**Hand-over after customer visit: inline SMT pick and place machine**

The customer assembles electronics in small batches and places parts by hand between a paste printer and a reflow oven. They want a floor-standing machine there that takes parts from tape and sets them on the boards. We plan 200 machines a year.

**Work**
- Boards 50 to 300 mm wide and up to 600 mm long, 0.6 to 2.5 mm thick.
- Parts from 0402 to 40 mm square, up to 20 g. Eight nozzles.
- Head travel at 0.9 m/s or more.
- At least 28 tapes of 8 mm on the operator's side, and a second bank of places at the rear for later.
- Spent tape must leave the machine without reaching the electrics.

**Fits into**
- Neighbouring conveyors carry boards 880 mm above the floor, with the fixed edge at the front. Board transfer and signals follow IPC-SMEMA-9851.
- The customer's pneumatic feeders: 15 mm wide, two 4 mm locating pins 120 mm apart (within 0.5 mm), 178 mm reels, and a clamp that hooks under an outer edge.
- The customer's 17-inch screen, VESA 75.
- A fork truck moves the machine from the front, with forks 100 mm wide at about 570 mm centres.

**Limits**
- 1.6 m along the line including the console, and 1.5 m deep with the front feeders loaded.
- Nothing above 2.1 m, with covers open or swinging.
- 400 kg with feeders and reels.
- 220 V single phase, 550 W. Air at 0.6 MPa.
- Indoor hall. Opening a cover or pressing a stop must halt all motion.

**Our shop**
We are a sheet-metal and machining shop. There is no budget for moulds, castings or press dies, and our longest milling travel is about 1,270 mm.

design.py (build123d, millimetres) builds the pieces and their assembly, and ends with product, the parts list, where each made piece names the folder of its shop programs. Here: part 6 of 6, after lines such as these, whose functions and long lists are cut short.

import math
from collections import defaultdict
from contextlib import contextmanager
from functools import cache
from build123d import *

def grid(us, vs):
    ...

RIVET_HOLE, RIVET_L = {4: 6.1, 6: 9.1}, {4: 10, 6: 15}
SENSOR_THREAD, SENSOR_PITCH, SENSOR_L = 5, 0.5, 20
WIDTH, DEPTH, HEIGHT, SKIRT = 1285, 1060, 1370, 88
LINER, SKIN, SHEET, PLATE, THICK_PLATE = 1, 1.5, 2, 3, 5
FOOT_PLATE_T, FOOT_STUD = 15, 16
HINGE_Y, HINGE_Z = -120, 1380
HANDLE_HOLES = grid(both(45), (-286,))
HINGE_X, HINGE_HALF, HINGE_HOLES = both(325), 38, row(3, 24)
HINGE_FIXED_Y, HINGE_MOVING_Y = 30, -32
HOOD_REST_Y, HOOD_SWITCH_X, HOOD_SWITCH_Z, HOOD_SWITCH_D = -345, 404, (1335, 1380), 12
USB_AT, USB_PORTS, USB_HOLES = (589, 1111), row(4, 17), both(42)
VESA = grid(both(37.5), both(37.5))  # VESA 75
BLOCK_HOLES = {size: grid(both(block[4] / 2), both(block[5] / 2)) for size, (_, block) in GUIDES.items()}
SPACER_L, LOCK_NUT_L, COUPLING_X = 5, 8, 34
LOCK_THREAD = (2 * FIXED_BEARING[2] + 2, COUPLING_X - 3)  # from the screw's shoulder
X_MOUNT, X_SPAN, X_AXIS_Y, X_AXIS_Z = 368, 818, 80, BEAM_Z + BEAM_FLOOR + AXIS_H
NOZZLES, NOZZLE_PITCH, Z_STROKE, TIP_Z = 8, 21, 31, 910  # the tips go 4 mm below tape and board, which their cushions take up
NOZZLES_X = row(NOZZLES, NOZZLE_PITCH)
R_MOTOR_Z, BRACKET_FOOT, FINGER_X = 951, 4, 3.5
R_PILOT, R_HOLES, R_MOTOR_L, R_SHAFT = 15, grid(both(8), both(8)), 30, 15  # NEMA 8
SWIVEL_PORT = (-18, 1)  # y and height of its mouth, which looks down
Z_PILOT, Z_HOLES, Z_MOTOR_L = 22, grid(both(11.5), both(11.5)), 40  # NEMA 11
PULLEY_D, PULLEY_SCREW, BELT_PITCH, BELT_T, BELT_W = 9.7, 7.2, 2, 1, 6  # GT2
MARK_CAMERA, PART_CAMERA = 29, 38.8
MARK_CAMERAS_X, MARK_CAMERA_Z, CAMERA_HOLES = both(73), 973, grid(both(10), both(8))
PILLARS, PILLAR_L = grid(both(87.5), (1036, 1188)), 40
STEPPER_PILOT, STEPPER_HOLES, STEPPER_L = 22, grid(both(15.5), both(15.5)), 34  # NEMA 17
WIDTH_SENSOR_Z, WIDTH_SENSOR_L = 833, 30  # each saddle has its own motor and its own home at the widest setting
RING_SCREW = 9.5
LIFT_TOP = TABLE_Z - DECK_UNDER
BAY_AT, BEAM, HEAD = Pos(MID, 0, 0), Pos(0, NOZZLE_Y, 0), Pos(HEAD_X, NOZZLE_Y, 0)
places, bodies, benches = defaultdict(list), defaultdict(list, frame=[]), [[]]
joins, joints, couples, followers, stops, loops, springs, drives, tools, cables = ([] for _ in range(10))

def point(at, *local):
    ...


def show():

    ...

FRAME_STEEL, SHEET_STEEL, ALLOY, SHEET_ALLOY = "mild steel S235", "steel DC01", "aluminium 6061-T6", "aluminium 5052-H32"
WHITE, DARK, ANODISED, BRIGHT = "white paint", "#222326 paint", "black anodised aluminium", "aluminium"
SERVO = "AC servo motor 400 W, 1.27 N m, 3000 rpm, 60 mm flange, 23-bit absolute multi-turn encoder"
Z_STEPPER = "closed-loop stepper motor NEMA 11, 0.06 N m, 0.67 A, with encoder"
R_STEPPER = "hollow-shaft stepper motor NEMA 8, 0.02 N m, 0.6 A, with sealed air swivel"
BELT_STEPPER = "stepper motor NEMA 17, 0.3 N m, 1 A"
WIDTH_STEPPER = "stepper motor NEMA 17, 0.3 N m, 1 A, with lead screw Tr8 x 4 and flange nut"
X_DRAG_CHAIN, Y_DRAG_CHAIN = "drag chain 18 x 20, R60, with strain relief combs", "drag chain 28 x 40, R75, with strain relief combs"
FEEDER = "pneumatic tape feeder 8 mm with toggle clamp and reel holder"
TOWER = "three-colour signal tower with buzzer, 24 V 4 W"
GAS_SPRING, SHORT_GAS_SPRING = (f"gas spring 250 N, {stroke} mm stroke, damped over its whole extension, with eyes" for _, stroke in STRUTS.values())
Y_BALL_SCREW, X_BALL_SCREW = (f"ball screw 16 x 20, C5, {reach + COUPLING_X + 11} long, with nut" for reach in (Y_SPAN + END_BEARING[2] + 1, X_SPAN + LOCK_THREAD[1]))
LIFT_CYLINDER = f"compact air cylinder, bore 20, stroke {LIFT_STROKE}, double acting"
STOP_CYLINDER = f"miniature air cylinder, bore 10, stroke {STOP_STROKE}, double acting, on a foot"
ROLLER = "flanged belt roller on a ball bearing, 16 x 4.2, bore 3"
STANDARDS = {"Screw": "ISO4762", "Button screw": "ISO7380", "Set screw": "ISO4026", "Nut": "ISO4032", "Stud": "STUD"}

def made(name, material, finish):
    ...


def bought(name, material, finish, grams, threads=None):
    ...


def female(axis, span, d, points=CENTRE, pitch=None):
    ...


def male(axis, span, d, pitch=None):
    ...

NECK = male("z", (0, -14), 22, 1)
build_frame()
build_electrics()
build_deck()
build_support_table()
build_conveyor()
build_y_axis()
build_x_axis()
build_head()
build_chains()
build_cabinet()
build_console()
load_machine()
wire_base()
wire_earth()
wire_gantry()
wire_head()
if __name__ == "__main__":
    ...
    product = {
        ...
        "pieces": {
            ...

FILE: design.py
            **made("Tape guide", SHEET_STEEL, DARK),
            **made("Chute floor", SHEET_STEEL, DARK),
            **made("Chute side", SHEET_STEEL, DARK),
            **made("Chute lid", SHEET_STEEL, DARK),
            **made("Isolator box", SHEET_STEEL, WHITE),
            **made("Keyboard tray", SHEET_STEEL, WHITE),
            **made("Mouse box", SHEET_STEEL, WHITE),
            **made("Hood middle", SHEET_STEEL, DARK),
            **made("Hood left", SHEET_STEEL, DARK),
            **made("Hood right", SHEET_STEEL, DARK),
            **made("Hood rib", SHEET_STEEL, DARK),
            **made("Hood cheek", FRAME_STEEL, DARK),
            **made("Hood lip", SHEET_STEEL, DARK),
            **made("Window", "acrylic", "#6b563c plastic"),
            **made("Post", ALLOY, ANODISED),
            **made("Y guide beam", ALLOY, ANODISED),
            **made("Y drive beam", ALLOY, ANODISED),
            **made("Guide carriage", ALLOY, ANODISED),
            **made("Drive carriage", ALLOY, ANODISED),
            **made("X beam", ALLOY, BRIGHT),
            **made("Motor mount", ALLOY, ANODISED),
            **made("Bearing retainer", FRAME_STEEL, "blackened steel"),
            **made("End block", ALLOY, ANODISED),
            **made("X end block", ALLOY, ANODISED),
            **made("Y nut bracket", ALLOY, ANODISED),
            **made("X nut bracket", ALLOY, ANODISED),
            **made("X chain tray", SHEET_ALLOY, ANODISED),
            **made("Chain riser", SHEET_STEEL, DARK),
            **made("Y chain tray", FRAME_STEEL, DARK),
            **made("Head plate", ALLOY, ANODISED),
            **made("Z stop bar", "acetal (POM)", "black plastic"),
            **made("Z bracket", ALLOY, ANODISED),
            **made("Belt clamp", ALLOY, BRIGHT),
            **made("Nozzle holder", "brass C360", "brass"),
            **made("Return spring", "stainless steel 304", "stainless steel"),
            **made("Board carrier", SHEET_ALLOY, BRIGHT),
            **made("Chain shelf", SHEET_ALLOY, ANODISED),
            **made("Head cover", SHEET_ALLOY, "#c9cbce paint"),
            **made("Head face", SHEET_ALLOY, DARK),
            **made("Driver board", "FR4", "green paint"),
            **made("Conveyor rail", ALLOY, ANODISED),
            **made("Rail lip", "stainless steel 304", "stainless steel"),
            **made("Drive pulley", ALLOY, BRIGHT),
            **made("Rail foot", ALLOY, ANODISED),
            **made("Width saddle", ALLOY, ANODISED),
            **made("Clamp bar", "stainless steel 304", "stainless steel"),
            **made("Clamp guide", "brass C360", "brass"),
            **made("Support table", ALLOY, ANODISED),
            **made("Support pin", ALLOY, BRIGHT),
            **made("Guide post", "hardened shaft steel", "steel"),
            **made("Feeder bank", ALLOY, ANODISED),
            **made("Camera housing", "aluminium 6063-T6", ANODISED),
            **made("Light board", "FR4", "black paint"),
            **made("Reject box", "stainless steel 304", "stainless steel"),
            **made("Part tray", "stainless steel 304", "stainless steel"),
            "Levelling foot": bought("levelling foot M16, 90 mm", "steel", "chrome", 620, male("z", (38, 130), FOOT_STUD)),
            "Foot pad": bought("levelling foot M16, 90 mm", "rubber", "#d9904a rubber", 48),
            "Y rail": bought("profile rail EGR15 x 813", "steel", "steel", 1015),
            "Block 15": bought("recirculating ball guide block EGH15CA", "steel", "steel", 150, female("z", (24, 18), 4, BLOCK_HOLES[15])),
            "X rail": bought("profile rail MGNR12 x 805", "steel", "steel", 520),
            "Width rail": bought("profile rail MGNR12 x 285", "steel", "steel", 185),
            "Block 12": bought("recirculating ball guide block MGN12C", "steel", "steel", 34, female("z", (13, 9), 3, BLOCK_HOLES[12])),
            "Z rail": bought("profile rail MGNR7 x 62", "steel", "steel", 14),
            "Block 7": bought("recirculating ball guide block MGN7H", "steel", "steel", 15, female("z", (8, 5.5), 2, BLOCK_HOLES[7])),
            "Y bumper": bought("polyurethane buffer 20 x 32 x 20, with a steel sleeve", "TPU", "#cfc98a plastic", 14),
            "X bumper": bought("polyurethane buffer 20 x 50 x 12, with a steel sleeve", "TPU", "#cfc98a plastic", 13),
            "Y ball screw": bought(Y_BALL_SCREW, "steel", "steel", 1150, male("x", LOCK_THREAD, 12, 1)),
            "Y ball nut": bought(Y_BALL_SCREW, "steel", "steel", 180),
            "X ball screw": bought(X_BALL_SCREW, "steel", "steel", 1320, male("x", LOCK_THREAD, 12, 1) + male("x", [-X_SPAN - x for x in LOCK_THREAD], 12, 1)),
            "X ball nut": bought(X_BALL_SCREW, "steel", "steel", 180),
            "Thrust bearing outer": bought("angular contact ball bearing 7001, 12 x 28 x 8", "steel", "steel", 16),
            "Thrust bearing inner": bought("angular contact ball bearing 7001, 12 x 28 x 8", "steel", "steel", 6),
            "End bearing outer": {"bought": "BEARING 6000"},
            "End bearing inner": {"bought": "BEARING 6000"},
            "Bearing spacer": bought("ground spacer ring 12 x 17 x 5", "steel", "steel", 4),
            "Lock nut": bought("self-locking precision nut M12 x 1", "steel", "blackened steel", 9, female("z", (0, LOCK_NUT_L), 12, pitch=1)),
            "Coupling": bought("disc coupling with clamp hubs, 32 x 32, bores 10 and 14", "aluminium", BRIGHT, 55),
            "Servo": bought(SERVO, "steel", DARK, 1150),
            "Servo shaft": bought(SERVO, "steel", "steel", 130),
            "Home sensor": bought("diffuse photoelectric sensor M5 x 0.5, range 30 mm, 24 V NPN", "stainless steel", "stainless steel", 3, male("z", (0, SENSOR_L), SENSOR_THREAD, SENSOR_PITCH)),
            "Z home sensor": bought("inductive sensor M5 x 0.5, range 1 mm on any metal, 24 V NPN", "stainless steel", "stainless steel", 3, male("z", (0, SENSOR_L), SENSOR_THREAD, SENSOR_PITCH)),
            "Width home sensor": bought("inductive sensor M5 x 0.5, range 1.5 mm on any metal, 24 V NPN", "stainless steel", "stainless steel", 4, male("z", (0, WIDTH_SENSOR_L), SENSOR_THREAD, SENSOR_PITCH)),
            "Sensor nut": bought("sensor nut M5 x 0.5", "stainless steel", "stainless steel", 0.5, female("z", (0, 2.5), SENSOR_THREAD, pitch=SENSOR_PITCH)),
            "Z motor": bought(Z_STEPPER, "steel", DARK, 125, female("z", (0, 4.5), 2.5, Z_HOLES)),
            "Z motor shaft": bought(Z_STEPPER, "steel", "steel", 9),
            "Z pulley": bought("GT2 pulley, 16 teeth, bore 5", "aluminium", BRIGHT, 3, female("y", (6.5, 2.5), 3, [(0, PULLEY_SCREW)])),
            "Idler": bought("GT2 idler on a ball bearing, 16 teeth, bore 3", "aluminium", BRIGHT, 2),
            "Idler sleeve": bought("GT2 idler on a ball bearing, 16 teeth, bore 3", "steel", "steel", 1),
            "Short Z belt": bought("GT2 timing belt 200 x 6", "rubber", "black rubber", 1.5),
            "Long Z belt": bought("GT2 timing belt 264 x 6", "rubber", "black rubber", 2),
            "Upper spring post": bought("spring post M3 x 25", "stainless steel", "stainless steel", 3.3, male("z", (0, -6), 3)),
            "Lower spring post": bought("spring post M3 x 10", "stainless steel", "stainless steel", 0.9, male("z", (0, -6), 3)),
            "R motor": bought(R_STEPPER, "steel", DARK, 55, female("z", (0, 2.5), 2, R_HOLES)),
            "R motor shaft": bought(R_STEPPER, "steel", "steel", 5),
            "Air swivel": bought(R_STEPPER, "brass", "chrome", 8),
            "Fine nozzle": bought("vacuum nozzle, 0.7 mm tip, with 5 mm spring cushion", "stainless steel", "stainless steel", 3.5),
            "Small nozzle": bought("vacuum nozzle, 1.4 mm tip, with 5 mm spring cushion", "stainless steel", "stainless steel", 3.5),
            "Medium nozzle": bought("vacuum nozzle, 3.5 mm tip, with 5 mm spring cushion", "stainless steel", "stainless steel", 4),
            "Large nozzle": bought("vacuum nozzle, 7.5 mm tip, with 5 mm spring cushion", "stainless steel", "stainless steel", 5),
            "Ball plunger": bought("spring ball plunger set screw M3 x 5, 3 N", "steel", "blackened steel", 0.2, male("z", (0, -5), 3)),
            "O-ring": {"bought": "ORING 5x1"},
            "Mark camera": bought("USB mark camera with lens and ring light, 5 V 1.5 W", "aluminium", ANODISED, 60, female("y", (-MARK_CAMERA / 2, 5 - MARK_CAMERA / 2), 3, CAMERA_HOLES)),
            "Part camera": bought("USB part camera with lens, 5 V 2 W", "aluminium", ANODISED, 95, female("y", (-PART_CAMERA / 2, 5 - PART_CAMERA / 2), 3, CAMERA_HOLES)),
            "Ejector block": bought("vacuum ejector manifold, 8 stations with valves, timed blow-off, filters and sensors, 24 V 8 W", "aluminium", "light grey plastic", 330),
            "Spacer pillar": bought("hexagon spacer M3 x 40, male and female", "brass", "brass", 7, male("z", (0, -6), 3) + female("z", (PILLAR_L, PILLAR_L - 8), 3)),
            "X chain link": bought(X_DRAG_CHAIN, "PA6", "black plastic", 8),
            "X chain fixed end": bought(X_DRAG_CHAIN, "PA6", "black plastic", 8),
            "X chain moving end": bought(X_DRAG_CHAIN, "PA6", "black plastic", 8),
            "Y chain link": bought(Y_DRAG_CHAIN, "PA6", "black plastic", 20),
            "Y chain fixed end": bought(Y_DRAG_CHAIN, "PA6", "black plastic", 13),
            "Y chain moving end": bought(Y_DRAG_CHAIN, "PA6", "black plastic", 13),
            "Cable clip": bought("self-adhesive flat cable clip 28 x 16", "PA6", "black plastic", 1.5),
            "Belt motor": bought(BELT_STEPPER, "steel", DARK, 220, female("z", (0, 4.5), 3, STEPPER_HOLES)),
            "Belt motor shaft": bought(BELT_STEPPER, "steel", "steel", 8),
            "Roller": bought(ROLLER, "steel", "steel", 5),
            "Roller sleeve": bought(ROLLER, "steel", "steel", 0.4),
            "Middle belt": bought("elastic antistatic endless flat belt 3 x 1 x 1420", "rubber", "#1f9e6e rubber", 5),
            "End belt": bought("elastic antistatic endless flat belt 3 x 1 x 600", "rubber", "#1f9e6e rubber", 3),
            "Width motor": bought(WIDTH_STEPPER, "steel", DARK, 220, female("z", (0, 4.5), 3, STEPPER_HOLES)),
            "Width motor screw": bought(WIDTH_STEPPER, "stainless steel", "stainless steel", 140),
            "Width motor nut": bought(WIDTH_STEPPER, "brass", "brass", 11),
            "Flange bearing": bought("oval flange bearing KFL08 with set screws", "zinc", "zinc steel", 30),
            "Flange bearing ring": bought("oval flange bearing KFL08 with set screws", "steel", "steel", 6, female("z", (6, 4), 3, [(0, RING_SCREW)])),
            "Linear bush": bought("flanged linear ball bushing LMF10UU", "steel", "steel", 72),
            "Lift cylinder": bought(LIFT_CYLINDER, "aluminium", BRIGHT, 110),
            "Lift piston": bought(LIFT_CYLINDER, "steel", "chrome", 40, female("z", (LIFT_TOP, LIFT_TOP - 7), 5)),
            "Stop cylinder": bought(STOP_CYLINDER, "aluminium", BRIGHT, 42),
            "Stop pin": bought(STOP_CYLINDER, "stainless steel", "stainless steel", 8.5),
            "Board sensor": bought("reflective photoelectric sensor, 24 V NPN", "ABS", "black plastic", 4),
            "Feeder valves": bought("feeder valve manifold, 33 stations with face seals, on a serial bus, 24 V 10 W", "aluminium", BRIGHT, 1100),
            "Feeder": bought(FEEDER, "aluminium", "#a9a59c paint", 1035),
            "Feeder handle": bought(FEEDER, "PA6", "black plastic", 30),
            "Feeder latch": bought(FEEDER, "steel", "zinc steel", 15),
            "Reel": bought("reel of parts on 8 mm tape, 178 mm", "PS", "white plastic", 130),
            "Work board": {**bought("circuit board being assembled, 200 x 100", "FR4", "green paint", 59), "prop": True},
            "Computer": bought("fanless industrial computer with Ethernet, RS-485, USB, I/O and SMEMA contacts, 24 V 40 W", "aluminium", ANODISED, 1900),
            "Servo drive": bought("servo drive 230 V 400 W, 2.8 A rated, 9 A peak, with safe torque off and dynamic brake", "ABS V0", "dark grey plastic", 850),
            "Power supply": bought("enclosed power supply 230 V to 24 V 8.8 A", "aluminium", BRIGHT, 660),
            "Mains filter": bought("mains filter 250 V 10 A", "steel", "zinc steel", 240),
            "Air regulator": bought("air filter regulator with gauge, 0.6 MPa", "aluminium", "light grey paint", 300),
            "Valve pair": bought("two spring-return 5/2 solenoid valves with throttles and double check valves with hand release on a manifold, 24 V 1 W each", "aluminium", "light grey paint", 250),
            "Dump valve": bought("spring-return 3/2 dump valve with silencer, 24 V 3 W", "aluminium", "light grey paint", 350),
            "DIN rail": bought("top-hat rail EN 60715 35 x 7.5 x 300", "steel", "zinc steel", 110),
            "Breaker": bought("two-pole circuit breaker C10 with rail clip", "PA6 V0", "white plastic", 220),
            "Contactor": bought("three-pole contactor 12 A, coil 24 V, with rail clip", "PA6 V0", "dark grey plastic", 340),
            "Safety relay": bought("two-channel safety relay 24 V, with monitored reset, instant and delayed outputs and rail clip", "PA6 V0", "yellow plastic", 180),
            "Terminal block": bought("terminal block, 6 fused ways and 9 earth ways, with rail clip", "PA6 V0", "grey plastic", 160),
            "Earth lug": bought("crimp ring terminal M4, 2.5 mm2", "copper", "tin", 1.2),
            "Spring washer": {"bought": "DIN137 M4"},
            "Console grommet": bought("open rubber grommet 11 x 16 x 1.5", "rubber", "black rubber", 1),
            "Camera grommet": bought("open rubber grommet 11 x 16 x 3", "rubber", "black rubber", 1.3),
            "Light grommet": bought("open rubber grommet 4 x 9 x 3", "rubber", "black rubber", 0.6),
            "Deck grommet": bought("sealing rubber grommet 4 x 20 x 9.5, slit for a lead with its plug", "rubber", "black rubber", 5),
            "Table grommet": bought("open rubber grommet 11 x 16 x 6", "rubber", "black rubber", 1.7),
            "Fan": bought("axial fan 120 x 25, 24 V 3 W", "PBT-GF30", "black plastic", 160),
            "Mains inlet": bought("mains inlet IEC 60320 C14, 250 V 10 A", "PA6 V0", "black plastic", 14),
            "SMEMA socket": bought("flanged circular socket, 14 poles, shell 17, 24 V", "PA6 V0", "black plastic", 16),
            "Air inlet": bought("bulkhead push-in fitting for 8 mm tube", "brass", "chrome", 70, NECK),
            "Isolator": bought("rotary mains isolator 250 V 20 A", "PA6 V0", "red plastic", 45, NECK),
            "Isolator plate": bought("legend plate 68 for a mains isolator", "ABS", "#e3d2a6 plastic", 7),
            "Stop button": bought("emergency stop button, 30 mm mushroom, latching", "PA6 V0", "red plastic", 32, NECK),
            "Stop ring": bought("emergency stop legend ring 50", "ABS", "yellow plastic", 1.7),
            "Power button": bought("push button 22 mm, 24 V", "PA6", "black plastic", 10, NECK),
            "Contact block": bought("two-pole contact block on a 22 mm collar, 250 V 20 A", "PA6 V0", "dark grey plastic", 30, female("z", (0, 15), 22, pitch=1)),
            "Panel nut": bought("panel nut M22 x 1", "brass", "chrome", 14, female("z", (0, 6), 22, pitch=1)),
            "USB hub": bought("panel USB hub, 4 ports, with brass inserts", "ABS", "black plastic", 50, female("y", (0, 7), 3, grid((0,), USB_HOLES))),
            "Signal tower": bought(TOWER, "aluminium", BRIGHT, 380, NECK),
            "Signal lamps": bought(TOWER, "PC", "#e9e9f2 plastic", 110),
            "Signal tower cap": bought(TOWER, "aluminium", BRIGHT, 25),
            "Hood switch": bought("inductive safety switch M12 x 1, range 4 mm, 24 V", "brass", DARK, 25, male("z", HOOD_SWITCH_Z, HOOD_SWITCH_D, 1)),
            "Switch nut": bought("sensor nut M12 x 1", "brass", "chrome", 4.5, female("z", (0, 4), HOOD_SWITCH_D, pitch=1)),
            "Hood pad": {"bought": "FOOT 10x3"},
            "Hinge roof leaf": bought("butt hinge 76 mm", "zinc", DARK, 115, female("z", (HEIGHT + SHEET - HINGE_Z, HEIGHT + SHEET - HINGE_Z + 5), 4, grid(HINGE_HOLES, (HINGE_FIXED_Y,)))),
            "Hinge hood leaf": bought("butt hinge 76 mm", "zinc", DARK, 90),
            "Gas spring": bought(GAS_SPRING, "steel", DARK, 65),
            "Gas spring rod": bought(GAS_SPRING, "steel", "chrome", 45),
            "Short gas spring": bought(SHORT_GAS_SPRING, "steel", DARK, 65),
            "Short gas spring rod": bought(SHORT_GAS_SPRING, "steel", "chrome", 42),
            "Hood pin": bought("shoulder screw 8 x 17, thread M5 x 5", "steel", "steel", 12, male("z", (0, -THICK_PLATE), 5)),
            "Frame pin": bought("shoulder screw 8 x 26, thread M5 x 5", "steel", "steel", 16, male("z", (0, -THICK_PLATE), 5)),
            "Handle": bought("bow handle, 90 mm centres, M6 brass inserts", "PA6-GF30", "black plastic", 45, female("y", (0, -14), 6, [(x, 0) for x, _ in HANDLE_HOLES])),
            "Monitor arm": bought("monitor arm with friction joints, VESA 75", "aluminium", DARK, 300),
            "Monitor": bought("17 inch monitor, VESA 75, 24 V 20 W", "ABS", "black plastic", 2200, female("y", (0, -8), 4, VESA)),
            "Keyboard": bought("compact wireless keyboard", "ABS", "black plastic", 380),
            "Mouse": bought("wireless mouse", "ABS", "black plastic", 80),
            "Dowel": {"bought": "ISO2338 4x12"},
            "Standoff": {"bought": "STANDOFF M3x8"},
            "Clinch nut M3": {"bought": "CLINCH M3"},
            "Clinch nut M4": {"bought": "CLINCH M4"},
            "Rivet nut M4": bought("knurled blind rivet nut M4, small head", "steel", "zinc steel", 1.2, female("z", (-4, -RIVET_L[4]), 4)),
            "Rivet nut M6": bought("knurled blind rivet nut M6, small head", "steel", "zinc steel", 4, female("z", (-6, -RIVET_L[6]), 6)),
            "Washer M3": {"bought": "ISO7089 M3"},
            "Washer M4": {"bought": "ISO7089 M4"},
            "Nylon washer": {"bought": "NYLON M3"},
            **{name: {"bought": f"{STANDARDS[kind]} {size}"} for name in places for kind, _, size in [name.rpartition(" ")] if kind in STANDARDS and size[0] == "M"},
        },
        "bodies": dict(bodies),
        "joins": joins,
        "joints": joints,
        "stops": stops,
        "loops": loops,
        "couples": couples,
        "followers": followers,
        "springs": springs,
        "drives": drives,
        "tools": tools,
        "carries": [{"on": ["Keyboard tray-1"], "newtons": 200}],
        # Mains, 220 V 10 A: inlet, isolator, breaker, filter, then both supplies and both servo drives; earth to its own stud on the gear plate.
        #   Earth goes on by the terminal block to both drives, the deck, the beam, the roof and each panel, housing and hood, and in the servo cables to the motors.
        # Logic rail, 24 V 8.8 A, always on: computer 1.7 A, monitor 0.9 A, safety relay, contactor coil and dump valve 0.5 A, tower 0.2 A, fan 0.1 A, feeder valves 0.8 A,
        #   and on the three driver boards the controllers, encoders, sensors, valves and camera light, 1.5 A.
        # Motor rail, 24 V 8.8 A, through two poles of the contactor in series: only the stepper stages of the driver boards, 2 to 2.5 A a board.
        #   One cable of five cores takes both rails and the RS-485 bus from the terminal block to each board; the last board's spare socket takes the bus terminator.
        # X and Y servos, 2.8 A and 9 A peak: a drive each, orange power cable, violet encoder cable, grey home sensor cable; no holding brakes.
        #   Their encoders are absolute, so the drives keep both ends of each range from the moment they are switched on.
        # Z motors, 0.67 A, with encoders and home sensors: upper head board. R motors, 0.6 A, ejector valves and vacuum sensors: lower head board.
        # Six belt motors and two width motors, 1 A, three board sensors, two width home sensors, the cylinder valves and the camera light: the board on the gear plate.
        # Cameras, USB hub, monitor, tower and both SMEMA sockets: the computer, 5 V or 24 V. Keyboard and mouse are wireless.
        # Both stop buttons and both hood switches open the safety relay. Its instant outputs tell the computer and drop the dump valve, and the drives brake to rest in under 0.1 s;
        #   after 0.1 s its delayed outputs take the torque off both drives (yellow cables) and drop the contactor. Springs lift the nozzles; vacuum, clamp and positions are kept.
        # Air, 0.6 MPa: inlet, regulator, then ejectors and dump valve; behind the dump valve the feeder valves and the valve pair of table and stop pin.
        "cables": cables,
        "order": benches[0],
        "show": show(),
        "spec": {
            "grams": 359000,
            "volts": 220,
            "watts": 550,
            "mates": [["Monitor-1", "VESA 75"]],
            # One of the eight vacuum lines, from a nozzle's tip to its swivel
            "flows": [{"of": "air", "bar": 0.8, "bore": 2, "in": point(HEAD, NOZZLES_X[-1], 0, TIP_Z + 1), "out": point(HEAD, NOZZLES_X[-1], SWIVEL_PORT[0], R_MOTOR_Z + R_MOTOR_L + SWIVEL_PORT[1] + 1)}],
        },
    }
